Subject: Standard-size servo for our own label

Hello,

We sell radio-control parts online and want our own standard-size digital servo with a star horn, for model aircraft, cars and small robots. We expect to sell 50,000 a year.

It must fit the bays our customers already have: a 40.5 x 20.5 mm panel cut-out, four 4.4 mm mounting holes on 48 x 10 mm, and 28 mm of depth below the panel. The body is 40 x 20 x 38 mm without lugs, lead and horn. The output stands on the centre line, about 10 mm from the end where the lead leaves. It carries the usual 25-tooth, 5.9 mm spline. The servo weighs 37 g. The lead is at least 240 mm long, with a three-pole plug for 0.64 mm pins at 2.54 mm pitch.

The receiver gives 4.8 to 6 V and at most 10 W. At 6 V we need 0.59 N m at stall, 500 degrees a second unloaded, and 0.2 N m held for long periods. Pulses of 1 to 2 ms cover 180 degrees. Play at the horn stays under 1.5 degrees. Rods of 1.2 mm wire hook in on any of four sides, from 8 mm or closer to the axis out to 14 mm or more.

A closed car body reaches 60 °C and is dusty. We don't promise spray resistance.

Most returns are stripped teeth, or servos that someone twisted past their travel by hand. That twist must do no harm, nor may a 1 m drop in a padded envelope. Our repair bench has screwdrivers and a soldering iron, and must be able to change gears and motor.

The maker is a plastics moulder with a small turning shop. They cut no gear teeth finer than module 0.3, and they assemble by hand with bench presses.

Regards

# The design

The bay fixes the outside, so the work is inside. With 1.2 mm walls I have 17.6 x 37.6 mm at the bottom of the case. The hard load case is a stall with the rod close in. I put the horn's holes at 7.0, 10.1, 13.2 and 16.3 mm. At 0.59 N m the inner one sees 590 / 7 = 84 N and the outer one 36 N.

**A ratio between 187 and 228**

The largest motor that suits the width is a brushed can of 17 x 18 mm, with 3.6 ohms and 19,000 rpm at 6 V. After the losses in lead and bridge it stalls at 4.5 mN m. If the gears pass 70%, torque needs at least 0.59 / (0.0045 x 0.7) = 187:1, and speed allows at most 19,000 x 6 / 500 = 228:1.

Laid on its side, the motor would save 1 mm of height and need a right-angle gear. I stand it upright at the far end, with its shaft parallel to the output.

Three stages would need 5.8:1 each, so 52 teeth against a 9-tooth pinion. A wheel that fits the 20 mm case then has module 0.32. Its teeth carry 71 N on a 4.9 mm face: 71 / (4.9 x 0.32) = 45 MPa, times about 3.3 for tooth shape and notch, is 150 MPa. Glass-filled nylon breaks at about 110 when damp.

Four stages give 4.7 x 4 x 3.5 x 3 = 197:1. The last has module 0.6 and carries 590 / 8.1 = 73 N, so 25 MPa nominal and about 82 at the root. The third, module 0.4 and 3.1 mm wide, carries 31 N and comes out slightly lower. These wheels and pinions are PA6-GF30. Gear 1 sees about 50 MPa at most and can be acetal, which yields near 65. The first two stages use module 0.3, the finest the maker cuts.

Metal teeth would answer the stripping complaint better, but a solid brass output wheel of 16.2 x 4.9 mm alone weighs 8.6 g. The mass target rules that out.

The train folds back on itself. Gears 1 and 3 share a 2 mm pin in the middle of the case. Gear 2 turns on a short pin above the motor pinion, and its hollow hub covers the hood that carries this pin.

Play is spent where it shows least. The last mesh has 0.03 mm of backlash, which is 0.2 degrees at the horn. The first has 0.07 mm, but behind 42:1 that is 0.014 degrees. A tight mesh costs most torque there, so the fast stages get the looser fit and deeper roots.

**Reading and holding the output**

A potentiometer beside the output would need its own gear, and that gear's backlash would enter the reading. I hang it under the gear deck on the output axis instead. Its shaft rises through a hollow boss into a slot in the output gear, where four small ribs pinch only the tip. It turns without play and takes hardly any side load.

The horn's mid-plane is 6.9 mm above the middle of the upper bearing, and the lower support is 9 mm below it. So 84 N at the horn puts 84 x 6.9 / 9 = 64 N on the lower support and about 150 N on the upper. A plain plastic bore at the top, with friction of 0.2 at 3 mm radius, would eat 0.09 N m, or 15% of the torque. A 6 x 10 x 2.5 mm ball bearing goes there.

Below, a second such bearing would take the space of the output gear's hub and ribs. A brass bush fits inside the gear, level with the teeth. With the tooth load it carries about 130 N. It is pressed onto the deck's boss, and five gusseted ribs tie the boss to the walls and screw columns. The gear stands on the bush's end, so a push on the horn doesn't go through the balls.

A tab on the output gear meets two blocks in the top case at 96 degrees each side, 6 beyond the working range. The potentiometer allows 220 degrees in all, so the blocks stop a hand before the track ends. At stall torque the tab presses with about 590 / 5.7 = 104 N on 4.7 mm², or 22 MPa.

**Three pieces of case, one set of screws**

A cup with a lid would need a separate gear plate. I make the middle case a tube with a 1 mm deck across it, cored from both ends. The top case then lifts off the gears and the bottom cover off the electronics. Four 2 x 30 mm screws pass through cover and middle and form their threads in the top case. The pins and the bush are tight in the middle case, while pins and bearing slip into the top, so the gears stay put when it is lifted. The middle case is PBT-GF30, about four times as stiff as ABS, so its press fits are about half as tight as ABS would need: 0.015 mm on the pins, 0.03 mm on the bush and 0.06 mm on the motor's ribs. A pin then stretches its socket by 0.015 / 2 = 0.75%. With 0.03 mm it would be 1.5%, too near the 2.5% at which this plastic breaks.

The board lies beside the motor, under the potentiometer. Crush pips on the cover clamp both board and motor, with no glue. The lead leaves through a soft strain relief whose neck is squeezed between middle case and cover. Five inner wires have loops of slack, so they are soldered outside the case. No cable crosses the moving joint.

At 50,000 a year the case, horn, strain relief and four larger gears are injection moulded. The top case and bottom cover are ABS and the middle case is PBT-GF30, all with draft on their walls. The gears are gated on their axis so that they fill evenly, and their bores are reamed. The cavities must be recut after first shots, once the gears have taken up moisture. The middle case's cavity is corrected then too, because PBT-GF30 shrinks less along its glass fibres than across them. Only those shots can show whether its press fits hold without cracks. The motor pinion is brass, turned and hobbed; the bush is turned. The board is FR4 and the label is cut from PET film. Motor, potentiometer, bearing, pins, screws and plug are bought.

Assembly starts on the bench: pinion onto motor, strain relief onto lead, all wires soldered. Then come pins and bush, potentiometer, motor, gears 1 and 2, output gear, gear 3, grease, bearing and top case. Board, strain relief, cover and screws follow, then label, horn and plug. For repair the horn comes off first, because its hub is wider than the hole in the top case. Gear 3 and the output gear lift out together, because gear 3's wheel lies between the output wheel and the bearing.

**Check against the brief**

- Bay: met. The body is 40 x 20 x 38 mm for a 40.5 x 20.5 cut-out, the holes are 4.4 mm on 48 x 10, and the case reaches 25.4 mm below the lugs, of 28 allowed. It tilts into a thin panel lead end first.
- Output: met, 10.3 mm from the end, with the 25-tooth spline.
- Lead and plug: met, 265 mm against 240.
- Mass: missed. The pieces add up to about 41.4 g against 37; the motor alone is 16, and the stronger middle case takes 2.3 g more than one of ABS (see 60 °C). A lighter motor would cost torque that we can't spare, so would you accept 41.4 g?
- Supply: to be tested. 6 V x 1.6 A = 9.6 W at stall leaves only 4% for scatter in the motor's winding. The motor's order must set a lowest resistance, and the controller's program must soften reversals, which draw up to twice as much.
- Torque and speed: to be tested. 0.0045 x 197 x 0.7 = 0.62 N m is 5% over the need, but the 70% is a guess; below 67% the ratio must rise. Speed is about 575 degrees a second before gear drag, against 500.
- Lasting 0.2 N m: to be tested. It heats the motor with about 1 W. I estimate 13 MPa in the output boss with the rod at the inner hole, close to what ABS bears for long; PBT-GF30 creeps less.
- Travel: the gearing and stops allow 180 degrees; the pulse response depends on the controller's program, to be tested.
- Play: not shown yet. As drawn it is just under 1 degree with bores and sockets included, against 1.5. A centre pin at the edge of its 0.095 mm zone adds about 0.3, and the output boss still needs a zone.
- Rods: met, 7.0 to 16.3 mm on four arms, in 1.4 mm holes.
- 60 °C: to be tested, and the point I trust least. Tooth margin is about 1.3 at room temperature and little remains at 60. Gears 2 and 3 and the output gear need a stronger plastic, such as nylon with 50% glass. An output boss of ABS would give way first: warm ABS yields at about 30 MPa, and a stall on the inner hole puts 38 on it. PBT-GF30 breaks at about 90 when that warm, so the boss has 90 / 38 = 2.4 times the strength it needs. Where the melt meets behind a core, perhaps half of that is left, or 1.2 times. This plastic is 0.48 g/cm³ heavier than ABS, on 4.8 cm³.
- Dust: to be tested. The seams have lips, but there are no seals and the ball bearing is open. If grit gets in, a shielded one must replace it, 3 mm wide in a deeper seat.
- Twisting by hand and the 1 m drop: the twist is missed as drawn, the drop is to be tested. The stops are sized for stall torque, not for a blow. The ABS yields under the tab at 42 / 22 = 1.9 times stall torque, about 70 N on the outer hole. A hand can reach that, so tab and blocks need a larger face.
- Repair: met with screwdriver and soldering iron. The maker supplies spare motors with the pinion, and spare output gears with the bearing, already pressed on.
- Module limit: met, the finest is 0.3.
- Volume: moulding suits it, but the hours of hand assembly have to be worked out.

One trade-off and two open points remain. At stall on the inner hole I estimate 38 MPa in the output boss, and ABS yields near 42. A middle case of ABS would save 2.3 g, but have only a tenth to spare even when cool. A few percent of a lot may bind in the second mesh, so every servo gets a current test. Gear 2's wheel needs thinner teeth; 0.03 mm costs 0.02 degrees at the horn. And a stalled motor turns 1.6² x 3.6 = 9 W into heat, enough to overheat it in about a minute. The controller's program must cut the drive to a third after 2 s, and that program is still to be written.

The model that follows weighs about 41.4 g. Please don't release it for production until the middle case and the teeth have held a stall on the inner hole at 60 °C. I need your answer on the mass by then too.

design.py (build123d, millimetres) builds the pieces and their assembly, and ends with product, the parts list, where each made piece names the folder of its shop programs. Its other words: bodies: what moves as one, the first standing still; joins: how the copies of a body hold; joints: a tree, each at 0 in the pose drawn; stops: copies that meet at the end of a range; couples: gears, screws, belts and cables; cables: drawn only; order: each copy with the way it comes from, and how far; show: about six seconds of the product at work; stands: false if it is held, hung or bolted down; mounted: what a wall, door or bench holds; yearly: how many are made in a year; spec: the ratings, loads, sizes and flows of such a product; drives: what moves each axis; tools: tool points with their payload; tolerances: datums, sizes and fits that matter, by piece. Part 1 of 2:

FILE: design.py
"""Standard-size digital RC servo with a star horn: 40 x 20 x 38 mm, 41 g, 0.59 N m at 6 V."""

import math
from collections import namedtuple
from itertools import product as pairs

from build123d import *


# Case outside. The three case pieces share one datum, the middle of the underside.
CASE_W, CASE_L, CASE_H = 20, 40, 38
CORNER_R, EDGE_R, SMALL_EDGE_R = 1, 0.3, 0.15
LOWER_SEAM, UPPER_SEAM = 2.7, 24.3
BAND_INSET = 0.2  # recessed band between the upper seam and the lugs
LUG_Z, LUG_T, LUG_SPAN, LUG_R, LUG_COVE = 25.4, 2.6, 55.8, 2, 0.9
MOUNT_D, MOUNT_X, MOUNT_Y = 4.4, 10, 48  # standard servo bay: four holes on 48 x 10
SCALLOP_R, SCALLOP_DEPTH, SCALLOP_BLEND = 4.6, 1.6, 0.8
SHOULDER_Z, PLATFORM_Z = 34.3, 36.2
PLATFORM_W, PLATFORM_TOP_W, RAMP_FOOT_Y, RAMP_TOP_Y = 18.4, 18, 16, 14.3
BIG_BOSS_D, BEARING_BOSS_D = 19.3, 12.3
LABEL_W, LABEL_L, LABEL_R, LABEL_T, LABEL_Y, LABEL_RECESS = 15.6, 12.8, 0.5, 0.1, 7.1, 0.3
COVER_BEVEL = 1.7
DRAFT, LONG_DRAFT = 1, 0.6

# Case inside
WALL, FLOOR_T, RIB_T = 1.2, 1.1, 1
DISH_SLOPE, DISH_CORNER_R = 40, 2.3
LIP_T, LIP_H, LIP_PLAY, LIP_SIDE_L, LIP_END_L = 0.65, 0.6, 0.1, 30, 10
LIP_INSET = 1.85  # from the outside to the inner face of the upper seam's lips
COVER_LIP_T, COVER_LIP_H, COVER_LIP_ENDS, COVER_TAB_W, COVER_TAB_X = 1.1, 0.9, (-15.3, 4), 1.6, 4.5
SCREW_X, SCREW_Y, COLUMN_R = 7.6, 17.6, 2
SCREW_D, SCREW_HEAD_D, SCREW_HEAD_H, CASE_SCREW_L, POT_SCREW_L = 2, 3.8, 1.66, 30, 6  # pan head tapping screws
SCREW_CLEAR_D, SCREW_PILOT_D, HEAD_RELIEF_D = 2.2, 1.6, 4.1
DECK_UNDER, DECK_Z = 20, 21
ROOF_Z = 34.9
PARTITION_Y, PARTITION_T = 0.4, 1.2
LEDGE_X, LEDGE_Y, POST_X, POST_W = 7.2, -13.5, 7.3, 2.2
LEAD_IN, PIN_LEAD_IN, ROOT_R = 0.3, 0.15, 0.35
CLEAR = 0.2  # between faces that must not meet, so that both seams close
CRUSH, CRUSH_RIB_D = 0.06, 0.6  # crush ribs are tight by this on the diameter
DRILL_CONE = 59  # half of a drill's point angle
PIP_D, PIP_CRUSH = 0.8, 0.05  # the closed cover crushes its pips against motor and board

# Greased gear train 197:1. The teeth of the three moulded stages are short and wide-footed.
# Backlash comes off the wheels of the two fast stages and off the pinions of the two slow ones; the cavities are recut to the conditioned gears' sizes.
# The fast stages have more backlash and deeper roots (root_gap: modules under every tip), so that they run free wherever their shafts seat.
Stage = namedtuple("Stage", "module pinion wheel face shift pressure_angle backlash root_gap")
STAGE_1 = Stage(0.3, 10, 47, 1.2, 0.4, 20, 0.07, 0.3)  # the finest module that the hob cuts
STAGE_2 = Stage(0.3, 12, 48, 1.9, 0.3, 25, 0.06, 0.25)
STAGE_3 = Stage(0.4, 10, 35, 3.1, 0.3, 25, 0.03, 0.2)  # carries 31 N at stall
STAGE_4 = Stage(0.6, 9, 27, 4.9, 0.25, 25, 0.03, 0.2)  # carries 73 N at stall
FAST_STAGES = (STAGE_1, STAGE_2)
TIP_RELIEF, WHEEL_1_RELIEF = 0.08, 0.1  # in modules: off the moulded pinions' tips, and off those of gear 1's wheel
END_PLAY, DECK_GAP, WEB_T = 0.2, 0.3, 0.8
GEAR_GAP = END_PLAY + CLEAR  # a gear at the top of its float still clears its neighbour


def centres(stage):
    return stage.module * (stage.pinion + stage.wheel) / 2


def ratio(stage):
    return stage.wheel / stage.pinion


def wheel_d(stage):
    return stage.module * (stage.wheel + 2 - 2 * stage.shift)


OUTPUT_Y = -9.7
CENTRE_PIN_Y = OUTPUT_Y + centres(STAGE_4)
SHORT_PIN_Y = CENTRE_PIN_Y + centres(STAGE_2)
MOTOR_Y = CENTRE_PIN_Y + centres(STAGE_1)
GEAR_1_Z = DECK_Z + DECK_GAP
GEAR_2_Z = GEAR_1_Z + STAGE_1.face + GEAR_GAP
GEAR_3_Z = GEAR_2_Z + STAGE_2.face + GEAR_GAP
OUTPUT_Z = GEAR_3_Z
WHEEL_3_Z = OUTPUT_Z + STAGE_4.face + GEAR_GAP
TRAIN_TOP = WHEEL_3_Z + STAGE_3.face

# Gear pins, their sockets and the hood over the motor pinion
PIN_D, CENTRE_PIN_L, SHORT_PIN_L, PIN_END_L = 2, 15, 10, 0.15  # hardened and ground parallel pins, h6
PIN_PRESS, PIN_SLIP = 0.015, 0.01  # tight in the stiff middle case, free in the top case
GEAR_BORE = 2.02  # reamed
PIN_BOSS_D, CENTRE_PIN_Z, SHORT_PIN_Z = 4.4, DECK_UNDER, 25.2
SOCKET_D, BEAM_W, BEAM_Y, BEAM_Z = 4.6, 5.6, 2.2, 34
GEAR_1_SEAT = GEAR_2_Z - GEAR_GAP - WEB_T
GEAR_1_RIM_D, COLLAR_D, COLLAR_H = 11.2, 3, 0.3
HOOD_D, HOOD_UNDER, HOOD_Z, GEAR_2_SEAT, GEAR_2_TOP = 7, 23.2, 24.2, 27.5, TRAIN_TOP + END_PLAY
HOOD_FACE_Y = CENTRE_PIN_Y + wheel_d(STAGE_1) / 2 + 0.15
GEAR_2_HUB = (8, 10.3, 7.4, 5.3)  # diameters of its hollow and of its three steps
GEAR_3_RIM_D, GEAR_3_HUB_D, GEAR_3_RECESS, GEAR_3_GROOVE = 10.4, 7.2, 1.4, 0.6

# Output shaft
BEARING_BORE, BEARING_D, BEARING_W, BEARING_RIBS = 6, 10, 2.5, 8  # MR106 open ball bearing
BEARING_Z, INNER_RING_D, OUTER_RING_BORE = 34.3, 7.2, 8.8
BEARING_SLIP = 0.02  # the outer ring's play in its seat
SHOULDER_D, SHAFT_HOLE_D = 6.7, 7.6
SUPPORT_D, SUPPORT_BORE, SUPPORT_TOP = 6, 3.2, 28
SUPPORT_RIBS, SUPPORT_RIB_T, SUPPORT_RIB_L, SUPPORT_RIB_TOP, GUSSET_L = 5, 1.1, 9.4, UPPER_SEAM - CLEAR, 2.1
OUTPUT_BORE, ROUGH_BORE, REAM_SHORT = 6.5, 6.3, 0.5  # the reamer stops short of the floor
BUSH_BORE, BUSH_Z, BUSH_TOP, BUSH_PRESS, BUSH_PLAY, BUSH_NOSE_D, BUSH_NOSE_L = 4.7, OUTPUT_Z, 28.2, 0.03, 0.03, 6.1, 0.6
BUSH_D, BUSH_L = OUTPUT_BORE - BUSH_PLAY, BUSH_TOP - BUSH_Z
OUTPUT_HUB_D, OUTPUT_RIM_D, OUTPUT_WEB_T, OUTPUT_CORE_D = 8.6, 11.2, 1.4, 1.8
TAB_W, TAB_R, TAB_H, STOP_X, STOP_L, STOP_T, STOP_CORE_W = 3, 6.6, 3, 4.8, 6.6, 1.6, 1.4
SPLINE_TEETH, SPLINE_D, SPLINE_ROOT_D, SPLINE_L = 25, 5.9, 5.4, 3.6  # 25T servo spline
SPLINE_PLAY, SPLINE_PRESS, SPLINE_TIGHT_EVERY = 0.02, 0.04, 5  # every fifth groove of the horn is tight: a thumb presses it on
TRAVEL, OVERTRAVEL = 180, 6  # the controller's range, and from each of its ends to the stop
STOP_ANGLE = TRAVEL / 2 + OVERTRAVEL

# Horn
HORN_ANGLE = -2  # from neutral, where the arms are square to the case
HORN_TOP, HORN_T = 43.8, 2.7
HORN_HOLE_D, HORN_HOLE_R, HORN_HOLE_PITCH, HORN_HOLES = 1.4, 7, 3.1, 4
REACH = HORN_HOLE_R + (HORN_HOLES - 1) * HORN_HOLE_PITCH
ARM_TIP_R, ARM_ROOT_W, ARM_TAPER, ARM_CROTCH_R, ARM_KNEE_R = 1.9, 7.6, 13, 2, 8
GROOVE_D, RING_D, GROOVE_DEPTH, HEAD_SEAT_D, HEAD_SEAT_DEPTH = 9, 6.8, 0.7, 5.6, 1
HORN_HUB_D, HORN_WEB_T = 8.6, 1
HORN_SCREW_D, HORN_SCREW_L, HORN_HEAD_D, HORN_HEAD_H = 2.6, 8, 4.9, 2.16
HORN_CLEAR_D, HORN_PILOT_D, HORN_PILOT_L = 2.8, 2.3, 8
SPLINE_TOP = HORN_TOP - HEAD_SEAT_DEPTH - HORN_WEB_T
HORN_Z = CASE_H + END_PLAY + CLEAR
HORN_SOCKET_L = SPLINE_TOP - HORN_Z

# Motor and its pinion
MOTOR_D, MOTOR_L, MOTOR_BOSS_D, MOTOR_BOSS_H, MOTOR_REAR_BOSS_H, MOTOR_PLAY = 17, 18, 5, 0.9, 0.7, 0.05
PILOT_POSITION, SOCKET_POSITION = 0.09, 0.095  # the zones for the axes of the motor's pilot and of the pins' lower sockets
MOTOR_SHAFT_D, MOTOR_PEG_D, MOTOR_PEG_R = 1.5, 1.4, 5.5
MOTOR_TAG_X, MOTOR_TAG_Y, MOTOR_TAG_Z, MOTOR_TAG_L = 5.4, 2.2, 3.5, 2.5
MOTOR_RIB_D, MOTOR_RIB_L, MOTOR_CRUSH = 1.2, 11, 0.06
PINION_Z, PINION_L, PINION_CHAMFER = 21.1, 1.8, 0.15
KNURL_D, KNURL_ROOT_D, KNURL_RIDGES = 1.6, 1.51, 8
PINION_D = STAGE_1.module * (STAGE_1.pinion + 2 + 2 * STAGE_1.shift)

# Potentiometer
POT_D, POT_H, POT_PLAY, POT_RIB_H = 11, 6.5, 0.1, 3
POT_SHAFT_D, POT_FLATS, POT_SLOT_H, POT_GRIP_L = 3, 1.8, 3, 1.3
POT_EAR_T, POT_EAR_W, POT_SCREW_R, POT_SCREW_ANGLE, POT_BOSS_D = 1.6, 3.6, 7.4, 20, 4
POT_TAG_Y, POT_TAG_W, POT_TAG_L, POT_TAG_PITCH = -13.3, 1.4, 1.5, 2.5
POT_Z = DECK_UNDER - CLEAR
POT_UNDER = POT_Z - POT_H
POT_SHAFT_TOP = BUSH_TOP + POT_SLOT_H - 0.5
POT_EARS = [Vector(0, side * POT_SCREW_R).rotate(Axis.Z, POT_SCREW_ANGLE) for side in (-1, 1)]

# Board
BOARD_Z, BOARD_T, BOARD_W, BOARD_FRONT, BOARD_BACK = 7, 1, 17, -18.4, 0.9
BOARD_NOSE_W, BOARD_NOSE_Y, BOARD_R = 10.4, -15.2, 1
WIRE_HOLE_D, WIRE_HOLE_PITCH = 0.8, 2
LEAD_HOLES = [(k * WIRE_HOLE_PITCH, -13.2) for k in (-1, 0, 1)]
POT_HOLES = [(k * WIRE_HOLE_PITCH, -16.6) for k in (-1, 0, 1)]
MOTOR_HOLES = [(k * 4.4, -0.6) for k in (-1, 1)]
LOOP_Y, LOOP_R, LOOP_PITCH, LOOP_RISE = -7.3, 3.7, 1.1, 2.5  # slack in the potentiometer's wires
MOTOR_LOOP_X, MOTOR_LOOP_Y, MOTOR_LOOP_R = 3.5, -8, 2.5  # slack in the motor's wires

# Strain relief and lead
LEAD_Z, LEAD_WIRE_D, INNER_WIRE_D = 3, 1.3, 0.8
FLANGE_W, FLANGE_H, FLANGE_T = 6.8, 3.6, 1.3
NOSE_ROOT_W, NOSE_ROOT_H, NOSE_W, NOSE_H, NOSE_L = 6.2, 3.2, 5.2, 2.5, 5
NECK_W, NECK_H, NECK_SQUEEZE, KEEPER_T = 5.4, 2.6, 0.4, 1
COIL_Y, COIL_RADII = -52, (24, 21.5, 19, 9.5)  # the rest of the 265 mm lead lies coiled
PLUG_W, PLUG_H, PLUG_L, PLUG_PITCH, PLUG_BEVEL = 7.9, 2.7, 14, 2.54, 0.6  # JR servo plug
CONTACT_W, CONTACT_L, PLUG_NOSE = 1.7, 11.5, 0.8

SCREW_PLACES = list(pairs((-SCREW_X, SCREW_X), (-SCREW_Y, SCREW_Y)))
POST_PLACES = list(pairs((-POST_X, POST_X), (LEDGE_Y, BOARD_BACK - WALL / 2)))
POT_SCREW_PLACES = [(ear.X, OUTPUT_Y + ear.Y) for ear in POT_EARS]
OUTPUT, CENTRE_PIN, SHORT_PIN, MOTOR = (0, OUTPUT_Y), (0, CENTRE_PIN_Y), (0, SHORT_PIN_Y), (0, MOTOR_Y)
UP = (Align.CENTER, Align.CENTER, Align.MIN)
DOWN = (Align.CENTER, Align.CENTER, Align.MAX)


def lean(height, angle=DRAFT):
    """How far a drafted wall leans over its height."""
    return height * math.tan(math.radians(angle))


def disc(d, z, *places):
    """Circles at the height z."""
    with BuildSketch(Plane.XY.offset(z)) as sketch:
        with Locations(*places or [(0, 0)]):
            Circle(d / 2)
    return sketch.sketch


def pad(width, length, z, *places, r=0):
    """Rectangles at the height z."""
    with BuildSketch(Plane.XY.offset(z)) as sketch:
        with Locations(*places or [(0, 0)]):
            RectangleRounded(width, length, r) if r else Rectangle(width, length)
    return sketch.sketch


def level(builder, z):
    """The edges that lie flat at the height z."""
    return builder.edges().filter_by(lambda edge: all(abs((edge @ t).Z - z) < 1e-4 for t in (0, 0.3, 0.6)))


def rings(builder, z, *diameters):
    """The full circles at the height z, of about these diameters."""
    return level(builder, z).filter_by(lambda edge: edge.is_closed and any(abs(edge.length / math.pi - d) < 0.45 for d in diameters))


def window(width, height, y, z, r=0.3):
    """A rounded rectangle across the lead, facing -y."""
    with BuildSketch(Plane.XZ.offset(-y)) as sketch:
        with Locations((0, z)):
            RectangleRounded(width, height, r)
    return sketch.sketch


def room(inset, z, column_r, corner_r):
    """The inside of the case, with a screw column in each corner."""
    with BuildSketch(Plane.XY.offset(z)) as sketch:
        Rectangle(CASE_W - 2 * inset, CASE_L - 2 * inset)
        with GridLocations(2 * (SCREW_X + column_r), 2 * (SCREW_Y + column_r), 2, 2):
            RectangleRounded(4 * column_r, 4 * column_r, column_r, mode=Mode.SUBTRACT)
        if corner_r:
            fillet([v for v in sketch.sketch_local.vertices() if abs(v.X) > CASE_W / 2 - inset - 0.01 or abs(v.Y) > CASE_L / 2 - inset - 0.01], corner_r)
    return sketch.sketch


def drafted_room(inset, mouth, end, angle=LONG_DRAFT, column_r=COLUMN_R, corner_r=0.5):
    """A room's two outlines: it narrows from its mouth to its end."""
    less = lean(abs(end - mouth), angle)
    return [room(inset, mouth, column_r, corner_r), room(inset + less, end, column_r + less, corner_r)]


def lips(inset, z, play=0):
    """The four straight lips of the upper seam, or with play the rebates that take them."""
    reach = inset - LIP_T - play
    with BuildSketch(Plane.XY.offset(z)) as sketch:
        Rectangle(CASE_W - 2 * reach, LIP_SIDE_L + 2 * play)
        Rectangle(LIP_END_L + 2 * play, CASE_L - 2 * reach)
        if not play:
            Rectangle(CASE_W - 2 * inset, CASE_L - 2 * inset, mode=Mode.SUBTRACT)
    return sketch.sketch


def toothed(stage, teeth, shift, z, thinning, addendum, dedendum):
    """An involute gear's outline; each root is one arc that runs smoothly into both flanks. Its first tooth points along +x."""
    module, pressure, step = stage.module, math.radians(stage.pressure_angle), 2 * math.pi / teeth
    pitch_r = module * teeth / 2
    base_r = pitch_r * math.cos(pressure)
    tip_r, root_r = pitch_r + module * (addendum + shift), pitch_r - module * (dedendum - shift)
    involute = lambda angle: math.tan(angle) - angle
    slope = lambda r: math.acos(min(base_r / r, 1))
    half = lambda r: (math.pi / 2 + 2 * shift * math.tan(pressure) - thinning / module) / teeth + involute(pressure) - involute(slope(r))
    polar = lambda r, angle: (r * math.cos(angle), r * math.sin(angle))
    foot_r = pitch_r
    for _ in range(12):  # the foot of the flank, from which a tangent arc just reaches the root circle
        gap = step / 2 - half(foot_r)
        foot_r = max(base_r, root_r / (math.cos(gap) - math.sin(gap) * math.tan(math.pi / 4 - (slope(foot_r) + gap) / 2)))
    radii = [foot_r + (tip_r - foot_r) * (k / 4) ** 1.5 for k in range(5)]
    with BuildLine() as tooth:
        rising = Spline(*[polar(r, -half(r)) for r in radii])
        falling = Spline(*[polar(r, half(r)) for r in reversed(radii)])
        ThreePointArc(rising @ 1, (tip_r, 0), falling @ 0)
        ThreePointArc(falling @ 1, polar(root_r, step / 2), polar(foot_r, step - half(foot_r)))
    with BuildSketch(Plane.XY.offset(z)) as sketch:
        make_face([edge.rotate(Axis.Z, 360 * k / teeth) for k in range(teeth) for edge in tooth.edges()])
    return sketch.sketch


def tip_reliefs(stage):
    """What comes off the pinion's tips and off the wheel's."""
    return (0, WHEEL_1_RELIEF) if stage is STAGE_1 else (TIP_RELIEF, 0)


def pinion(stage, z):
    own, mate = tip_reliefs(stage)
    thinning = 0 if stage in FAST_STAGES else stage.backlash
    return toothed(stage, stage.pinion, stage.shift, z, thinning, 1 - own, 1 + stage.root_gap - mate)


def wheel(stage, z):
    mate, own = tip_reliefs(stage)
    thinning = stage.backlash if stage in FAST_STAGES else 0
    return toothed(stage, stage.wheel, -stage.shift, z, thinning, 1 - own, 1 + stage.root_gap - mate)


def wheel_room(stage):
    """The diameter that a stage's wheel needs to run free."""
    return wheel_d(stage) + 3 * CLEAR


def serration(z, play=0, press=0):
    """The 25T servo spline, with a tooth toward the stop tab."""
    corners = ((-0.42, SPLINE_ROOT_D), (-0.1, SPLINE_D), (0.1, SPLINE_D), (0.42, SPLINE_ROOT_D))
    fits = [play if k % SPLINE_TIGHT_EVERY else -press for k in range(SPLINE_TEETH)]
    with BuildSketch(Plane.XY.offset(z)) as sketch:
        Polygon(*[Vector(0, -(d + fit) / 2).rotate(Axis.Z, (k + part) * 360 / SPLINE_TEETH) for k, fit in enumerate(fits) for part, d in corners], align=None)
    return sketch.sketch


def around(radius, count, centre=(0, 0), start=0):
    """Places evenly spaced on a circle."""
    return [Vector(centre) + Vector(radius, 0).rotate(Axis.Z, start + 360 * k / count) for k in range(count)]


def hood_opening():
    """What is cut off the hood, so that gear 1 drops past it into mesh with the motor pinion."""
    with BuildPart() as opening:
        extrude(pad(HOOD_D + 1, HOOD_D / 2, DECK_Z, (0, HOOD_FACE_Y - HOOD_D / 4)), GEAR_2_SEAT - DECK_Z, taper=-LONG_DRAFT)
    return opening.part


def support_ribs():
    """A half fan of ribs from the output boss to the walls and screw columns. Each rises to the boss's step in a gusset."""
    foot_r = SUPPORT_D / 2 + GUSSET_L
    with BuildPart() as ribs:
        with BuildSketch(Plane.XY.offset(DECK_Z)):
            with PolarLocations(SUPPORT_RIB_L / 2, SUPPORT_RIBS, start_angle=180, angular_range=180, endpoint=True):
                Rectangle(SUPPORT_RIB_L, SUPPORT_RIB_T)
        extrude(amount=BUSH_Z - DECK_Z, taper=DRAFT)
        with BuildSketch(Plane.XZ):
            Polygon((SUPPORT_D / 2, BUSH_Z), (foot_r, SUPPORT_RIB_TOP), (CASE_W, SUPPORT_RIB_TOP), (CASE_W, BUSH_Z), align=None)
        revolve(axis=Axis.Z, mode=Mode.SUBTRACT)
    return ribs.part


def make_top_case():
    with BuildPart() as case:
        # Gear housing, with a cove where each lug leaves it
        extrude(pad(CASE_W + 10, LUG_SPAN + 4, LUG_Z), LUG_T)
        extrude(pad(CASE_W + 0.04, CASE_L, LUG_Z, r=CORNER_R), SHOULDER_Z - LUG_Z, taper=DRAFT)
        fillet(case.faces().filter_by(Plane.XY).sort_by(Axis.Z)[1].inner_wires()[0].edges(), LUG_COVE)
        fillet(case.edges().group_by(Axis.Z)[-1], EDGE_R)
        with BuildSketch(Plane.XY.offset(LUG_Z)):
            RectangleRounded(CASE_W, LUG_SPAN, LUG_R)
            with GridLocations(0, LUG_SPAN + 2 * (SCALLOP_R - SCALLOP_DEPTH), 1, 2):
                Circle(SCALLOP_R, mode=Mode.SUBTRACT)
        extrude(amount=SHOULDER_Z - LUG_Z + 1, taper=DRAFT, mode=Mode.INTERSECT)
        fillet([edge for edge in case.edges() if abs(edge.center().Z - LUG_Z - LUG_T / 2) < 0.1 and 1 < abs(edge.center().X) < SCALLOP_R], SCALLOP_BLEND)
        extrude(disc(MOUNT_D, LUG_Z, *pairs((-MOUNT_X / 2, MOUNT_X / 2), (-MOUNT_Y / 2, MOUNT_Y / 2))), LUG_T + 0.1, taper=-DRAFT, mode=Mode.SUBTRACT)
        extrude(pad(CASE_W - 2 * BAND_INSET, CASE_L - 2 * BAND_INSET, LUG_Z, r=CORNER_R - BAND_INSET), UPPER_SEAM - LUG_Z, taper=DRAFT)

        # Label platform, round boss and bearing boss
        loft([pad(PLATFORM_W, RAMP_FOOT_Y - OUTPUT_Y, SHOULDER_Z, (0, (RAMP_FOOT_Y + OUTPUT_Y) / 2), r=EDGE_R),
              pad(PLATFORM_TOP_W, RAMP_TOP_Y - OUTPUT_Y, PLATFORM_Z, (0, (RAMP_TOP_Y + OUTPUT_Y) / 2), r=EDGE_R)], ruled=True)
        extrude(disc(BIG_BOSS_D, SHOULDER_Z - 2 * EDGE_R, OUTPUT), PLATFORM_Z - SHOULDER_Z + 2 * EDGE_R, taper=2 * DRAFT)
        fillet(level(case, PLATFORM_Z), SMALL_EDGE_R)
        extrude(disc(BEARING_BOSS_D, PLATFORM_Z, OUTPUT), CASE_H - PLATFORM_Z, taper=2 * DRAFT)
        fillet(rings(case, PLATFORM_Z, BEARING_BOSS_D) + rings(case, CASE_H, BEARING_BOSS_D), EDGE_R)
        extrude(pad(LABEL_W + 0.4, LABEL_L + 0.4, PLATFORM_Z, (0, LABEL_Y), r=0.6), -LABEL_RECESS, taper=5, mode=Mode.SUBTRACT)

        # Gear room and the rebates for the middle case's lips
        step_z = SHOULDER_Z - WALL
        loft(drafted_room(WALL + BAND_INSET, UPPER_SEAM, step_z), mode=Mode.SUBTRACT)
        fillet(level(case, step_z), ROOT_R)
        extrude(lips(LIP_INSET, UPPER_SEAM, LIP_PLAY), LIP_H + 0.1, mode=Mode.SUBTRACT)
        extrude(disc(wheel_room(STAGE_4), UPPER_SEAM, OUTPUT), WHEEL_3_Z - UPPER_SEAM, taper=LONG_DRAFT, mode=Mode.SUBTRACT)
        extrude(pad(PLATFORM_W - 2 * WALL, RAMP_TOP_Y - OUTPUT_Y, step_z, (0, (RAMP_TOP_Y + OUTPUT_Y) / 2), r=0.5), ROOF_Z - step_z, taper=5, mode=Mode.SUBTRACT)
        extrude(disc(BIG_BOSS_D - 2 * WALL - 0.2, step_z, OUTPUT), ROOF_Z - step_z, taper=5, mode=Mode.SUBTRACT)

        # Seat for the MR106 bearing; its outer ring slides in and has end play
        seat_top = BEARING_Z + BEARING_W + END_PLAY
        extrude(disc(BEARING_BOSS_D, ROOF_Z, OUTPUT), BEARING_Z - ROOF_Z, taper=5)
        extrude(disc(BEARING_D + BEARING_SLIP, BEARING_Z, OUTPUT), seat_top - BEARING_Z, mode=Mode.SUBTRACT)
        extrude(disc(BEARING_D + 2 * LEAD_IN, BEARING_Z, OUTPUT), 2 * LEAD_IN, taper=45, mode=Mode.SUBTRACT)
        extrude(disc(SHAFT_HOLE_D, seat_top, OUTPUT), CASE_H - seat_top, taper=DRAFT, mode=Mode.SUBTRACT)

        # Blind sockets that slip over the two gear pins; a beam leads the centre pin's load to the side walls
        extrude(pad(PLATFORM_W - WALL, BEAM_W, BEAM_Z, (0, BEAM_Y)), ROOF_Z + 0.1 - BEAM_Z, taper=-5)
        for place, gear_top, tip, lead_in in ((CENTRE_PIN, TRAIN_TOP - GEAR_3_RECESS, CENTRE_PIN_Z + CENTRE_PIN_L, LEAD_IN),
                                              (SHORT_PIN, GEAR_2_TOP, SHORT_PIN_Z + SHORT_PIN_L, CLEAR)):
            mouth = gear_top + END_PLAY
            extrude(disc(SOCKET_D, mouth, place), ROOF_Z - mouth, taper=-2 * DRAFT)
            extrude(disc(PIN_D + PIN_SLIP, mouth, place), tip + CLEAR - mouth, mode=Mode.SUBTRACT)
            chamfer(rings(case, mouth, PIN_D), lead_in)

        # Two cored blocks, tied to roof and side walls, that stop the output gear's tab beyond the working range
        stop_y, stop_z, stop_w = OUTPUT_Y + TAB_W / 2, WHEEL_3_Z, CASE_W / 2 - WALL + 0.2 - STOP_X
        with BuildSketch(Plane.XY.offset(stop_z)):
            with Locations((0, stop_y + STOP_L / 2)), GridLocations(2 * STOP_X + stop_w, 0, 2, 1):
                Rectangle(stop_w, STOP_L)
            with Locations(CENTRE_PIN):
                Circle(wheel_room(STAGE_3) / 2, mode=Mode.SUBTRACT)
            with Locations(*[Location(OUTPUT, side * STOP_ANGLE) for side in (-1, 1)]):
                Rectangle(TAB_W, CASE_W, align=(Align.CENTER, Align.MAX), mode=Mode.SUBTRACT)
        extrude(amount=ROOF_Z + 0.1 - stop_z, taper=-LONG_DRAFT)
        core_x = CASE_W / 2 - WALL - BAND_INSET - STOP_CORE_W / 2 - 0.2
        slant = lean(core_x, OVERTRAVEL)
        extrude(pad(STOP_CORE_W, STOP_L - slant - 2 * STOP_T, stop_z, *[(side * core_x, stop_y + (STOP_L + slant) / 2) for side in (-1, 1)], r=0.6),
                step_z + WALL / 2 - stop_z, taper=2 * DRAFT, mode=Mode.SUBTRACT)

        # Pilot holes for the case screws
        extrude(disc(SCREW_PILOT_D + 0.05, UPPER_SEAM, *SCREW_PLACES), COVER_BEVEL + CASE_SCREW_L + 0.6 - UPPER_SEAM, taper=LONG_DRAFT, mode=Mode.SUBTRACT)
        extrude(disc(SCREW_CLEAR_D, UPPER_SEAM, *SCREW_PLACES), 0.6, taper=30, mode=Mode.SUBTRACT)
    return case.part


def make_middle_case():
    with BuildPart() as case:
        extrude(pad(CASE_W, CASE_L, LOWER_SEAM, r=CORNER_R), UPPER_SEAM - LOWER_SEAM, taper=LONG_DRAFT)
        chamfer(case.edges().group_by(Axis.Z)[-1], 0.15)

        # Gear room above the deck, motor and board room below it, stepped lips at the upper seam
        loft(drafted_room(LIP_INSET, UPPER_SEAM, DECK_Z), mode=Mode.SUBTRACT)
        loft(drafted_room(WALL, LOWER_SEAM, DECK_UNDER), mode=Mode.SUBTRACT)
        fillet(level(case, DECK_Z) + level(case, DECK_UNDER), ROOT_R)
        extrude(lips(LIP_INSET, UPPER_SEAM), LIP_H)
        chamfer(level(case, UPPER_SEAM + LIP_H), PIN_LEAD_IN)

        # Partition beside the motor and two ledges, which back the board, and two ribs beside the potentiometer
        board_top = BOARD_Z + BOARD_T
        extrude(pad(CASE_W - WALL, PARTITION_T, DECK_UNDER, (0, PARTITION_Y)), board_top - DECK_UNDER, taper=LONG_DRAFT)
        for inner_x, y, bottom in ((LEDGE_X, LEDGE_Y, board_top), (POT_D / 2 - CLEAR, OUTPUT_Y, DECK_UNDER - POT_RIB_H)):
            length = CASE_W / 2 - WALL / 2 - inner_x
            extrude(pad(length, RIB_T + 0.1, DECK_UNDER, *[(side * (inner_x + length / 2), y) for side in (-1, 1)]), bottom - DECK_UNDER, taper=LONG_DRAFT)

        # Two screw bosses, tied to end wall and partition, carry the potentiometer's ears; its seat is cut in them and the ribs
        ear_top = POT_UNDER + POT_EAR_T
        ties = [(x, y + math.copysign(POT_BOSS_D / 2, y - OUTPUT_Y)) for x, y in POT_SCREW_PLACES]
        extrude(disc(POT_BOSS_D, DECK_UNDER, *POT_SCREW_PLACES), ear_top - DECK_UNDER, taper=LONG_DRAFT)
        extrude(pad(2 * WALL, 1.6, DECK_UNDER, *ties), ear_top - DECK_UNDER, taper=LONG_DRAFT)
        extrude(disc(POT_D + POT_PLAY, DECK_UNDER, OUTPUT), ear_top - DECK_UNDER, taper=-LONG_DRAFT, mode=Mode.SUBTRACT)
        extrude(disc(SCREW_PILOT_D + 0.05, ear_top, *POT_SCREW_PLACES), POT_SCREW_L - POT_EAR_T + 0.6, taper=LONG_DRAFT, mode=Mode.SUBTRACT)
        extrude(disc(SCREW_CLEAR_D, ear_top, *POT_SCREW_PLACES), 0.6, taper=30, mode=Mode.SUBTRACT)

        # Four crush ribs that grip the motor's can, and a peg that takes its torque
        extrude(disc(MOTOR_RIB_D, DECK_UNDER, *around((MOTOR_D - MOTOR_CRUSH + MOTOR_RIB_D) / 2, 4, MOTOR)), -MOTOR_RIB_L, taper=LONG_DRAFT)
        extrude(disc(MOTOR_PEG_D, DECK_UNDER, (0, MOTOR_Y + MOTOR_PEG_R)), -MOTOR_BOSS_H, taper=5)

        # Hood over the motor pinion, open toward gear 1, and the two pins' lower sockets.
        # The centre pin goes through the deck and stops on the partition
        extrude(disc(HOOD_D + 0.1, DECK_Z, MOTOR), HOOD_Z - DECK_Z, taper=DRAFT)
        extrude(disc(PIN_BOSS_D, HOOD_Z, SHORT_PIN), GEAR_2_SEAT - HOOD_Z, taper=DRAFT)
        add(hood_opening(), mode=Mode.SUBTRACT)
        extrude(disc(MOTOR_BOSS_D + MOTOR_PLAY, DECK_UNDER, MOTOR), HOOD_UNDER - DECK_UNDER, taper=LONG_DRAFT, mode=Mode.SUBTRACT)
        extrude(disc(MOTOR_BOSS_D + MOTOR_PLAY + 2 * CLEAR, DECK_UNDER, MOTOR), LEAD_IN, taper=45, mode=Mode.SUBTRACT)
        extrude(disc(PIN_BOSS_D, DECK_Z, CENTRE_PIN), GEAR_1_SEAT - DECK_Z, taper=2 * DRAFT)
        for place, floor, mouth in ((CENTRE_PIN, CENTRE_PIN_Z, GEAR_1_SEAT), (SHORT_PIN, SHORT_PIN_Z, GEAR_2_SEAT)):
            extrude(disc(PIN_D - PIN_PRESS, floor, place), mouth - floor, mode=Mode.SUBTRACT)
            chamfer(rings(case, mouth, PIN_D), PIN_LEAD_IN)

        # Ribbed hollow boss that carries the output bush on a step
        extrude(disc(SUPPORT_D, BUSH_Z, OUTPUT), DECK_Z - BUSH_Z, taper=-LONG_DRAFT)
        extrude(disc(BUSH_BORE + BUSH_PRESS, BUSH_Z, OUTPUT), SUPPORT_TOP - BUSH_Z)
        chamfer(level(case, SUPPORT_TOP), LEAD_IN)
        with Locations(OUTPUT):
            add(support_ribs())
        extrude(disc(SUPPORT_BORE, SUPPORT_TOP, OUTPUT), DECK_UNDER - SUPPORT_TOP, taper=-LONG_DRAFT, mode=Mode.SUBTRACT)

        # Screw passages, cored from both ends
        for end in (LOWER_SEAM, UPPER_SEAM):
            extrude(disc(SCREW_CLEAR_D, (LOWER_SEAM + UPPER_SEAM) / 2, *SCREW_PLACES), end - (LOWER_SEAM + UPPER_SEAM) / 2, taper=-LONG_DRAFT, mode=Mode.SUBTRACT)

        # Notch for the strain relief's neck
        extrude(window(NECK_W, 2 * NECK_H, -CASE_L / 2 + 2 * WALL, LEAD_Z - NECK_H / 2), 3 * WALL, mode=Mode.SUBTRACT)
    return case.part


def make_bottom_cover():
    with BuildPart() as cover:
        extrude(pad(CASE_W, CASE_L, COVER_BEVEL, r=CORNER_R), LOWER_SEAM - COVER_BEVEL)
        chamfer(cover.edges().group_by(Axis.Z)[-1], 0.15)
        loft([pad(CASE_W - 2 * COVER_BEVEL, CASE_L - 2 * COVER_BEVEL, 0, r=CORNER_R), pad(CASE_W, CASE_L, COVER_BEVEL, r=CORNER_R)], ruled=True)

        # Dished inside, lips, and a seat for each screw head
        loft(drafted_room(WALL, LOWER_SEAM, FLOOR_T, DISH_SLOPE, DISH_CORNER_R, 0), mode=Mode.SUBTRACT)
        inset, height = WALL + LIP_PLAY + COVER_LIP_T / 2, LOWER_SEAM + COVER_LIP_H - FLOOR_T
        front, back = COVER_LIP_ENDS
        extrude(pad(COVER_LIP_T, back - front, FLOOR_T, *[(side * (CASE_W / 2 - inset), (front + back) / 2) for side in (-1, 1)]), height, taper=DRAFT)
        extrude(pad(COVER_TAB_W, COVER_LIP_T, FLOOR_T, *pairs((-COVER_TAB_X, COVER_TAB_X), (inset - CASE_L / 2, CASE_L / 2 - inset))), height, taper=DRAFT)
        reliefs = [(x + math.copysign(HEAD_RELIEF_D / 2, x), y + math.copysign(HEAD_RELIEF_D / 2, y)) for x, y in SCREW_PLACES]
        extrude(pad(2 * HEAD_RELIEF_D, 2 * HEAD_RELIEF_D, COVER_BEVEL, *reliefs, r=HEAD_RELIEF_D / 2), -COVER_BEVEL, taper=-2 * DRAFT, mode=Mode.SUBTRACT)
        extrude(disc(SCREW_CLEAR_D, COVER_BEVEL, *SCREW_PLACES), LOWER_SEAM - COVER_BEVEL, taper=-DRAFT, mode=Mode.SUBTRACT)

        # Posts under the board and a ring behind the motor; crush pips on them clamp both against the middle case
        post_top, ring_top, pocket_d = BOARD_Z - CLEAR, DECK_UNDER - MOTOR_L - CLEAR, MOTOR_BOSS_D + 2 * CLEAR
        extrude(pad(POST_W, WALL, FLOOR_T, *POST_PLACES), post_top - FLOOR_T, taper=DRAFT)
        extrude(disc(pocket_d + 2 * WALL, FLOOR_T, MOTOR), ring_top - FLOOR_T, taper=2 * DRAFT)
        extrude(disc(pocket_d, ring_top, MOTOR), FLOOR_T - ring_top, taper=5, mode=Mode.SUBTRACT)
        for top, places in ((post_top, POST_PLACES), (ring_top, around((pocket_d + WALL) / 2, 3, MOTOR, 90))):
            extrude(disc(PIP_D, top, *places), CLEAR + PIP_CRUSH, taper=30)

        # Notch for the strain relief's neck, and room for its inner flange
        extrude(window(NECK_W, NECK_H, -CASE_L / 2 + 2 * WALL, LEAD_Z), 3 * WALL, mode=Mode.SUBTRACT)
        extrude(pad(FLANGE_W + 0.2, KEEPER_T + 0.2, LEAD_Z - NECK_H / 2, (0, -CASE_L / 2 + WALL + KEEPER_T / 2 + 0.1)), NECK_H, mode=Mode.SUBTRACT)
    return cover.part


def make_gear_1():
    face, top = STAGE_1.face, GEAR_3_Z - GEAR_1_Z
    with BuildPart() as gear:
        extrude(wheel(STAGE_1, 0), face)
        extrude(pinion(STAGE_2, face), top - COLLAR_H - face)
        # Gear 3 runs on a collar, clear of the teeth
        extrude(disc(COLLAR_D, top - COLLAR_H), COLLAR_H)
        extrude(disc(GEAR_1_RIM_D, 0), face - WEB_T, taper=10, mode=Mode.SUBTRACT)
        extrude(disc(GEAR_BORE, 0), top, mode=Mode.SUBTRACT)
        fillet(rings(gear, face - WEB_T, GEAR_1_RIM_D), ROOT_R)
        chamfer(rings(gear, face - WEB_T, GEAR_BORE), PIN_LEAD_IN)
    return gear.part


def make_gear_2():
    face, hood, seat = STAGE_2.face, HOOD_Z + DECK_GAP - GEAR_2_Z, GEAR_2_SEAT - GEAR_2_Z
    neck, top = WHEEL_3_Z - GEAR_GAP - GEAR_2_Z, GEAR_2_TOP - GEAR_2_Z
    hollow_d, skirt_d, hub_d, neck_d = GEAR_2_HUB
    with BuildPart() as gear:
        extrude(wheel(STAGE_2, 0), face)
        # A hollow stepped hub covers the hood and lifts the pinion to gear 3
        extrude(disc(skirt_d, face), hood + WALL - face, taper=10)
        extrude(disc(hub_d, hood + WALL), seat - hood, taper=5)
        extrude(disc(neck_d, seat + WALL), neck - seat - WALL, taper=DRAFT)
        extrude(pinion(STAGE_3, neck), top - neck)
        extrude(disc(hollow_d, 0), hood, taper=2 * DRAFT, mode=Mode.SUBTRACT)
        extrude(disc(PIN_BOSS_D + 0.5, hood), seat - hood, taper=2 * DRAFT, mode=Mode.SUBTRACT)
        extrude(disc(GEAR_BORE, seat), top - seat, mode=Mode.SUBTRACT)
        fillet(rings(gear, face, skirt_d) + rings(gear, hood + WALL, hub_d) + rings(gear, hood, hollow_d), ROOT_R)
        chamfer(rings(gear, seat, GEAR_BORE), PIN_LEAD_IN)
    return gear.part


def make_gear_3():
    under, top = WHEEL_3_Z - GEAR_3_Z, TRAIN_TOP - GEAR_3_Z
    with BuildPart() as gear:
        extrude(wheel(STAGE_3, under), top - under)
        extrude(disc(GEAR_3_RIM_D, top), -GEAR_3_RECESS, taper=10, mode=Mode.SUBTRACT)
        extrude(disc(GEAR_3_RIM_D, under), GEAR_3_GROOVE, taper=10, mode=Mode.SUBTRACT)
        extrude(disc(GEAR_3_HUB_D, under), GEAR_3_GROOVE, taper=-10)
        extrude(pinion(STAGE_4, 0), under)
        extrude(disc(GEAR_BORE, 0), top, mode=Mode.SUBTRACT)
        fillet(rings(gear, top - GEAR_3_RECESS, GEAR_3_RIM_D - 2 * lean(GEAR_3_RECESS, 10)) + rings(gear, under + GEAR_3_GROOVE, GEAR_3_RIM_D, GEAR_3_HUB_D), ROOT_R)
        chamfer(rings(gear, 0, GEAR_BORE) + rings(gear, top - GEAR_3_RECESS, GEAR_BORE), PIN_LEAD_IN)
    return gear.part


def make_output_gear():
    face, seat, shoulder, neck, top = STAGE_4.face, BUSH_TOP - OUTPUT_Z, BEARING_Z - OUTPUT_Z, SPLINE_TOP - SPLINE_L - OUTPUT_Z, SPLINE_TOP - OUTPUT_Z
    with BuildPart() as gear:
        extrude(wheel(STAGE_4, 0), face)
        # Cored from below, with six ribs between hub and rim
        extrude(disc(OUTPUT_RIM_D, 0), face - OUTPUT_WEB_T, taper=DRAFT, mode=Mode.SUBTRACT)
        extrude(disc(OUTPUT_HUB_D, 0), face - OUTPUT_WEB_T, taper=-DRAFT)
        fillet(level(gear, face - OUTPUT_WEB_T), ROOT_R)
        for angle in (0, 60, 120):
            extrude(pad(OUTPUT_RIM_D + 1, RIB_T, 1).rotate(Axis.Z, angle), face - OUTPUT_WEB_T - 1, taper=-DRAFT)
        # Shoulder all round, and journal with crush ribs, for the MR106 bearing
        rib_end = shoulder + BEARING_W - LEAD_IN
        extrude(disc(SHOULDER_D, face), shoulder - face, taper=LONG_DRAFT)
        fillet(rings(gear, face, SHOULDER_D), ROOT_R)
        extrude(disc(BEARING_BORE, shoulder), neck - shoulder, taper=LONG_DRAFT)
        ribs = around((BEARING_BORE + CRUSH - CRUSH_RIB_D) / 2, BEARING_RIBS, start=180 / BEARING_RIBS)
        extrude(disc(CRUSH_RIB_D, shoulder, *ribs), rib_end - shoulder)
        extrude(disc(CRUSH_RIB_D, rib_end, *ribs), 2 * LEAD_IN, taper=15)
        # Spline and stop tab
        extrude(serration(neck), SPLINE_L)
        with BuildSketch(Plane.XZ):
            Polygon((SPLINE_D / 2 - LEAD_IN - 0.1, top + 0.1), (SPLINE_D / 2 + 0.1, top + 0.1), (SPLINE_D / 2 + 0.1, top - LEAD_IN - 0.1), align=None)
        revolve(axis=Axis.Z, mode=Mode.SUBTRACT)
        extrude(pad(TAB_W, TAB_R, face, (0, -TAB_R / 2)), TAB_H)
        # Reamed bore that runs on the bush; its floor stands on the bush's end and takes every push on the horn
        extrude(disc(ROUGH_BORE, 0), seat, mode=Mode.SUBTRACT)
        extrude(disc(OUTPUT_BORE, 0), seat - REAM_SHORT, mode=Mode.SUBTRACT)
        extrude(disc(OUTPUT_BORE + 2 * LEAD_IN, 0), 2 * LEAD_IN, taper=45, mode=Mode.SUBTRACT)
        # Slot for the potentiometer. Four ribs pinch only the tip of its flats: they turn the shaft without play, and let it swivel and slide
        slot_top, grip = seat + POT_SLOT_H, POT_SHAFT_TOP - POT_GRIP_L - OUTPUT_Z
        extrude(pad(POT_SHAFT_D + 2 * CLEAR, POT_FLATS + CLEAR, seat, r=0.2), POT_SLOT_H, mode=Mode.SUBTRACT)
        ribs = list(pairs((-POT_SHAFT_D / 4, POT_SHAFT_D / 4), [side * (POT_FLATS - CRUSH + CRUSH_RIB_D) / 2 for side in (-1, 1)]))
        extrude(disc(CRUSH_RIB_D, grip, *ribs), slot_top - grip)
        extrude(disc(CRUSH_RIB_D, grip, *ribs), -2 * LEAD_IN, taper=15)
        # A funnel, shaped like the drill's point, leads the shaft in
        extrude(disc(ROUGH_BORE, seat - REAM_SHORT), 1.4, taper=DRILL_CONE, mode=Mode.SUBTRACT)
        # Cored shaft, drilled from the top for the horn screw
        extrude(disc(OUTPUT_CORE_D, slot_top), top - slot_top, taper=LONG_DRAFT, mode=Mode.SUBTRACT)
        extrude(disc(HORN_PILOT_D, top), -HORN_PILOT_L, mode=Mode.SUBTRACT)
        extrude(disc(HORN_PILOT_D, top - HORN_PILOT_L), -LEAD_IN, taper=DRILL_CONE, mode=Mode.SUBTRACT)
        extrude(disc(HORN_CLEAR_D, top), -0.7, taper=30, mode=Mode.SUBTRACT)
    return gear.part


def make_output_bush():
    """Brass, so that its press on the moulded boss doesn't swell its running face."""
    with BuildPart() as bush:
        with BuildSketch(Plane.XZ):
            with BuildLine():
                Polyline((BUSH_BORE / 2, 0), (BUSH_D / 2, 0), (BUSH_D / 2, BUSH_L - BUSH_NOSE_L), (BUSH_NOSE_D / 2, BUSH_L - BUSH_NOSE_L + (BUSH_D - BUSH_NOSE_D) / 2),
                         (BUSH_NOSE_D / 2, BUSH_L), (BUSH_BORE / 2, BUSH_L), close=True)
            make_face()
        revolve(axis=Axis.Z)
    return bush.part


def make_motor_pinion():
    with BuildPart() as gear:
        extrude(pinion(STAGE_1, 0), PINION_L)
        extrude(disc(MOTOR_SHAFT_D, 0), PINION_L, mode=Mode.SUBTRACT)
        with BuildSketch(Plane.XZ):
            with Locations((PINION_D / 2, 0), (PINION_D / 2, PINION_L), (MOTOR_SHAFT_D / 2, 0)):
                RegularPolygon(PINION_CHAMFER, 4)
        revolve(axis=Axis.Z, mode=Mode.SUBTRACT)
    return gear.part


def make_horn():
    under, top = HORN_TOP - HORN_T - HORN_Z, HORN_TOP - HORN_Z
    taper = math.radians(ARM_TAPER)
    tip = Vector(REACH + ARM_TIP_R * math.sin(taper), ARM_TIP_R * math.cos(taper))
    knee = Vector(tip.X - (ARM_ROOT_W / 2 - tip.Y) / math.tan(taper), ARM_ROOT_W / 2)
    with BuildPart() as horn:
        with BuildSketch(Plane.XY.offset(under)) as star:
            with PolarLocations(0, 4):
                Polygon((0, -knee.Y), (knee.X, -knee.Y), (tip.X, -tip.Y), tip, knee, (0, knee.Y), align=None)
            with PolarLocations(REACH, 4):
                Circle(ARM_TIP_R)
            fillet([v for v in star.vertices() if abs(Vector(v).length - knee.length) < 0.1], ARM_KNEE_R)
            fillet([v for v in star.vertices() if abs(abs(v.X) - abs(v.Y)) < 0.1], ARM_CROTCH_R)
        extrude(amount=HORN_T)
        draft(horn.faces().filter_by(Plane.XY, reverse=True), Plane.XY.offset(under), DRAFT)
        fillet(horn.edges().group_by(Axis.Z)[-1], EDGE_R)
        with BuildSketch(Plane.XY.offset(under)):
            for k in range(HORN_HOLES):
                with PolarLocations(HORN_HOLE_R + k * HORN_HOLE_PITCH, 4):
                    Circle(HORN_HOLE_D / 2)
        extrude(amount=HORN_T, mode=Mode.SUBTRACT)
        # Groove and ring round the screw's seat
        extrude(disc(GROOVE_D, top), -GROOVE_DEPTH, taper=5, mode=Mode.SUBTRACT)
        extrude(disc(RING_D, top - GROOVE_DEPTH), GROOVE_DEPTH, taper=5)
        extrude(disc(HEAD_SEAT_D, top), -HEAD_SEAT_DEPTH, taper=5, mode=Mode.SUBTRACT)
        fillet(rings(horn, top - GROOVE_DEPTH, GROOVE_D, RING_D) + rings(horn, top - HEAD_SEAT_DEPTH, HEAD_SEAT_D) + rings(horn, top, RING_D), 0.2)
        # Hub with the 25T servo spline
        extrude(disc(HORN_HUB_D, under), -under, taper=DRAFT)
        fillet(rings(horn, under, HORN_HUB_D), ROOT_R)
        extrude(serration(0, SPLINE_PLAY, SPLINE_PRESS), HORN_SOCKET_L, mode=Mode.SUBTRACT)
        extrude(disc(SPLINE_D + LEAD_IN, 0), 2 * LEAD_IN, taper=45, mode=Mode.SUBTRACT)
        extrude(disc(HORN_CLEAR_D, HORN_SOCKET_L), HORN_WEB_T, mode=Mode.SUBTRACT)
    return horn.part


def make_strain_relief():
    """Its origin is on the lead, in the case's outer face."""
    with BuildPart() as relief:
        extrude(window(FLANGE_W, FLANGE_H, 0, 0), FLANGE_T)
        loft([window(NOSE_ROOT_W, NOSE_ROOT_H, -FLANGE_T, 0), window(NOSE_W, NOSE_H, -FLANGE_T - NOSE_L, 0)], ruled=True)
        # The closed case squeezes the neck onto the wires, and traps the inner flange
        extrude(window(NECK_W, NECK_H + NECK_SQUEEZE, 0, 0), -WALL)
        extrude(window(FLANGE_W, (FLANGE_H + NECK_H) / 2, WALL, (FLANGE_H - NECK_H) / 4), -KEEPER_T)
        # Channel for the three wires
        with BuildSketch(Plane.XZ.offset(FLANGE_T + NOSE_L)):
            SlotOverall(3 * LEAD_WIRE_D, LEAD_WIRE_D)
        extrude(amount=-(NOSE_L + FLANGE_T + WALL + KEEPER_T), mode=Mode.SUBTRACT)
    return relief.part


def make_label():
    with BuildPart() as label:
        extrude(pad(LABEL_W, LABEL_L, 0, r=LABEL_R), LABEL_T)
    return label.part


def make_board():
    with BuildPart() as board:
        with BuildSketch() as outline:
            add(pad(BOARD_W, BOARD_BACK - BOARD_NOSE_Y, 0, (0, (BOARD_BACK + BOARD_NOSE_Y) / 2)))
            add(pad(BOARD_NOSE_W, BOARD_BACK - BOARD_FRONT, 0, (0, (BOARD_BACK + BOARD_FRONT) / 2)))
            fillet(outline.vertices(), BOARD_R)
            with Locations(*LEAD_HOLES, *POT_HOLES, *MOTOR_HOLES):
                Circle(WIRE_HOLE_D / 2, mode=Mode.SUBTRACT)
        extrude(amount=BOARD_T)
    return board.part

def make_motor():
    """The can, its front face on z = 0."""
    with BuildPart() as motor:
        Cylinder(MOTOR_D / 2, MOTOR_L, align=DOWN)
        fillet(motor.edges().filter_by(GeomType.CIRCLE), 1)
        extrude(disc(MOTOR_BOSS_D, MOTOR_BOSS_H), -MOTOR_BOSS_H - MOTOR_L - MOTOR_REAR_BOSS_H)
        extrude(disc(MOTOR_PEG_D + 0.1, 0, (0, MOTOR_PEG_R), (0, -MOTOR_PEG_R)), -1.5, mode=Mode.SUBTRACT)
        extrude(disc(MOTOR_SHAFT_D + 0.05, MOTOR_BOSS_H), -MOTOR_L, mode=Mode.SUBTRACT)
        # Two solder tags on the brush cap
        extrude(pad(1.2, MOTOR_TAG_L, MOTOR_TAG_Z - DECK_UNDER, *[(side * MOTOR_TAG_X, MOTOR_TAG_Y + MOTOR_TAG_L / 2 - MOTOR_Y) for side in (-1, 1)]), 0.15, both=True)
    return motor.part


def make_motor_shaft():
    with BuildPart() as shaft:
        extrude(disc(MOTOR_SHAFT_D, PINION_Z + PINION_L - DECK_UNDER), MOTOR_BOSS_H - MOTOR_L + DECK_UNDER - PINION_Z - PINION_L)
        chamfer(shaft.edges().group_by(Axis.Z)[-1], 0.15)
        # A straight knurl bites into the pinion's bore
        with BuildSketch(Plane.XY.offset(PINION_Z + PINION_CHAMFER - DECK_UNDER)):
            Circle(KNURL_ROOT_D / 2)
            with PolarLocations(KNURL_D / 2 - 0.15, KNURL_RIDGES):
                RegularPolygon(0.15, 4)
        extrude(amount=PINION_L - 3 * PINION_CHAMFER)
    return shaft.part


def make_potentiometer():
    """The body with its two ears, its front face on z = 0."""
    with BuildPart() as pot:
        Cylinder(POT_D / 2, POT_H, align=DOWN)
        chamfer(level(pot, 0), LEAD_IN)
        with BuildSketch(Plane.XY.offset(-POT_H)):
            SlotCenterToCenter(2 * POT_SCREW_R, POT_EAR_W, rotation=90 + POT_SCREW_ANGLE)
            with Locations(*POT_EARS):
                Circle(SCREW_CLEAR_D / 2, mode=Mode.SUBTRACT)
        extrude(amount=POT_EAR_T)
        extrude(disc(POT_SHAFT_D + 0.05, 0), 1 - POT_H, mode=Mode.SUBTRACT)
        extrude(pad(0.3, POT_TAG_W, -POT_H, *[(k * POT_TAG_PITCH, POT_TAG_Y - OUTPUT_Y) for k in (-1, 0, 1)]), -POT_TAG_L)
    return pot.part


def make_potentiometer_shaft():
    flat_z, top = BUSH_TOP - GEAR_GAP - POT_Z, POT_SHAFT_TOP - POT_Z
    with BuildPart() as shaft:
        extrude(disc(POT_SHAFT_D, 1 - POT_H), top + POT_H - 1)
        extrude(pad(POT_SHAFT_D, 1, flat_z, *[(0, side * (POT_FLATS + 1) / 2) for side in (-1, 1)]), top - flat_z, mode=Mode.SUBTRACT)
        chamfer(shaft.edges().group_by(Axis.Z)[-1], LEAD_IN)
    return shaft.part


def ring(outer, bore):
    with BuildPart() as part:
        Cylinder(outer / 2, BEARING_W, align=UP)
        Cylinder(bore / 2, BEARING_W, align=UP, mode=Mode.SUBTRACT)
        chamfer(part.edges().filter_by(GeomType.CIRCLE), 0.1)
    return part.part


def make_bearing_inner():
    return ring(INNER_RING_D, BEARING_BORE)


def make_bearing_outer():
    with BuildPart() as outer:
        add(ring(BEARING_D, OUTER_RING_BORE))
        extrude(disc(OUTER_RING_BORE + 0.2, 0.2), BEARING_W - 0.4)
        extrude(disc(INNER_RING_D + 0.1, 0), BEARING_W, mode=Mode.SUBTRACT)
    return outer.part


def dowel(length):
    with BuildPart() as pin:
        Cylinder(PIN_D / 2, length, align=UP)
        chamfer(pin.edges().filter_by(GeomType.CIRCLE), PIN_END_L)
    return pin.part


def make_centre_pin():
    return dowel(CENTRE_PIN_L)


def make_short_pin():
    return dowel(SHORT_PIN_L)


def tapping_screw(d, length, head_d, head_h):
    """A pan head tapping screw with a cross recess."""
    with BuildPart() as screw:
        with BuildSketch(Plane.XZ):
            with BuildLine():
                Polyline((0, head_h), (0, -length), (d / 10, -length), (d / 2, 0.8 * d - length), (d / 2, 0), (head_d / 2, 0), (head_d / 2, head_h / 2))
                TangentArc((0, head_h), (head_d / 2, head_h / 2), tangent=(1, 0))
            make_face()
        revolve(axis=Axis.Z)
        for angle in (0, 90):
            loft([pad(0.55 * head_d, d / 4, head_h).rotate(Axis.Z, angle), pad(d / 3, d / 5, head_h / 4).rotate(Axis.Z, angle)], mode=Mode.SUBTRACT)
    return screw.part


def make_case_screw():
    return tapping_screw(SCREW_D, CASE_SCREW_L, SCREW_HEAD_D, SCREW_HEAD_H)


def make_horn_screw():
    return tapping_screw(HORN_SCREW_D, HORN_SCREW_L, HORN_HEAD_D, HORN_HEAD_H)


def make_potentiometer_screw():
    return tapping_screw(SCREW_D, POT_SCREW_L, SCREW_HEAD_D, SCREW_HEAD_H)


def make_plug_housing():
    """Its origin is on the middle wire, where that enters; two bevelled corners key it."""
    with BuildPart() as plug:
        with BuildSketch(Plane.XZ) as section:
            Rectangle(PLUG_W, PLUG_H)
            chamfer(section.vertices().group_by(Axis.Y)[0], PLUG_BEVEL)
        extrude(amount=PLUG_L)
        for width, depth in ((CONTACT_W + 0.1, PLUG_L - PLUG_NOSE), (1, PLUG_L)):
            with BuildSketch(Plane.XZ):
                with GridLocations(PLUG_PITCH, 0, 3, 1):
                    Rectangle(width, width)
            extrude(amount=depth, mode=Mode.SUBTRACT)
        # Windows in which the contacts latch
        extrude(pad(CONTACT_W - 0.2, 3, 0, *[(k * PLUG_PITCH, -PLUG_L / 2 - 1.5) for k in (-1, 0, 1)]), PLUG_H, mode=Mode.SUBTRACT)
    return plug.part


def make_plug_contact():
    """A crimp socket for a 0.64 mm square pin, placed like the housing."""
    with BuildPart() as contact:
        with BuildSketch(Plane.XZ.offset(PLUG_L - PLUG_NOSE)):
            Rectangle(CONTACT_W, CONTACT_W)
        extrude(amount=-CONTACT_L)
        with BuildSketch(Plane.XZ.offset(PLUG_L - PLUG_NOSE)):
            Rectangle(0.7, 0.7)
        extrude(amount=-CONTACT_L / 2, mode=Mode.SUBTRACT)
        # Latch with a ramp toward the nose
        with BuildSketch(Plane.YZ):
            Polygon((-PLUG_L / 2, CONTACT_W / 2), (-PLUG_L / 2, CONTACT_W / 2 + 0.4), (-PLUG_L / 2 - 2, CONTACT_W / 2), align=None)
        extrude(amount=0.4, both=True)
    return contact.part


def meshed(angle, stage, toward):
    """The pinion's angle that meshes with its wheel, which stands at angle and sees it in the direction toward."""
    return toward + 180 + 180 / stage.pinion - (angle - toward) * ratio(stage)


GEAR_3_ANGLE = meshed(HORN_ANGLE, STAGE_4, 90)
GEAR_2_ANGLE = meshed(GEAR_3_ANGLE, STAGE_3, 90)
GEAR_1_ANGLE = meshed(GEAR_2_ANGLE, STAGE_2, -90)
MOTOR_ANGLE = meshed(GEAR_1_ANGLE, STAGE_1, 90)
PLUG_X = 2 * (COIL_RADII[0] - COIL_RADII[1] + COIL_RADII[2] - COIL_RADII[3])
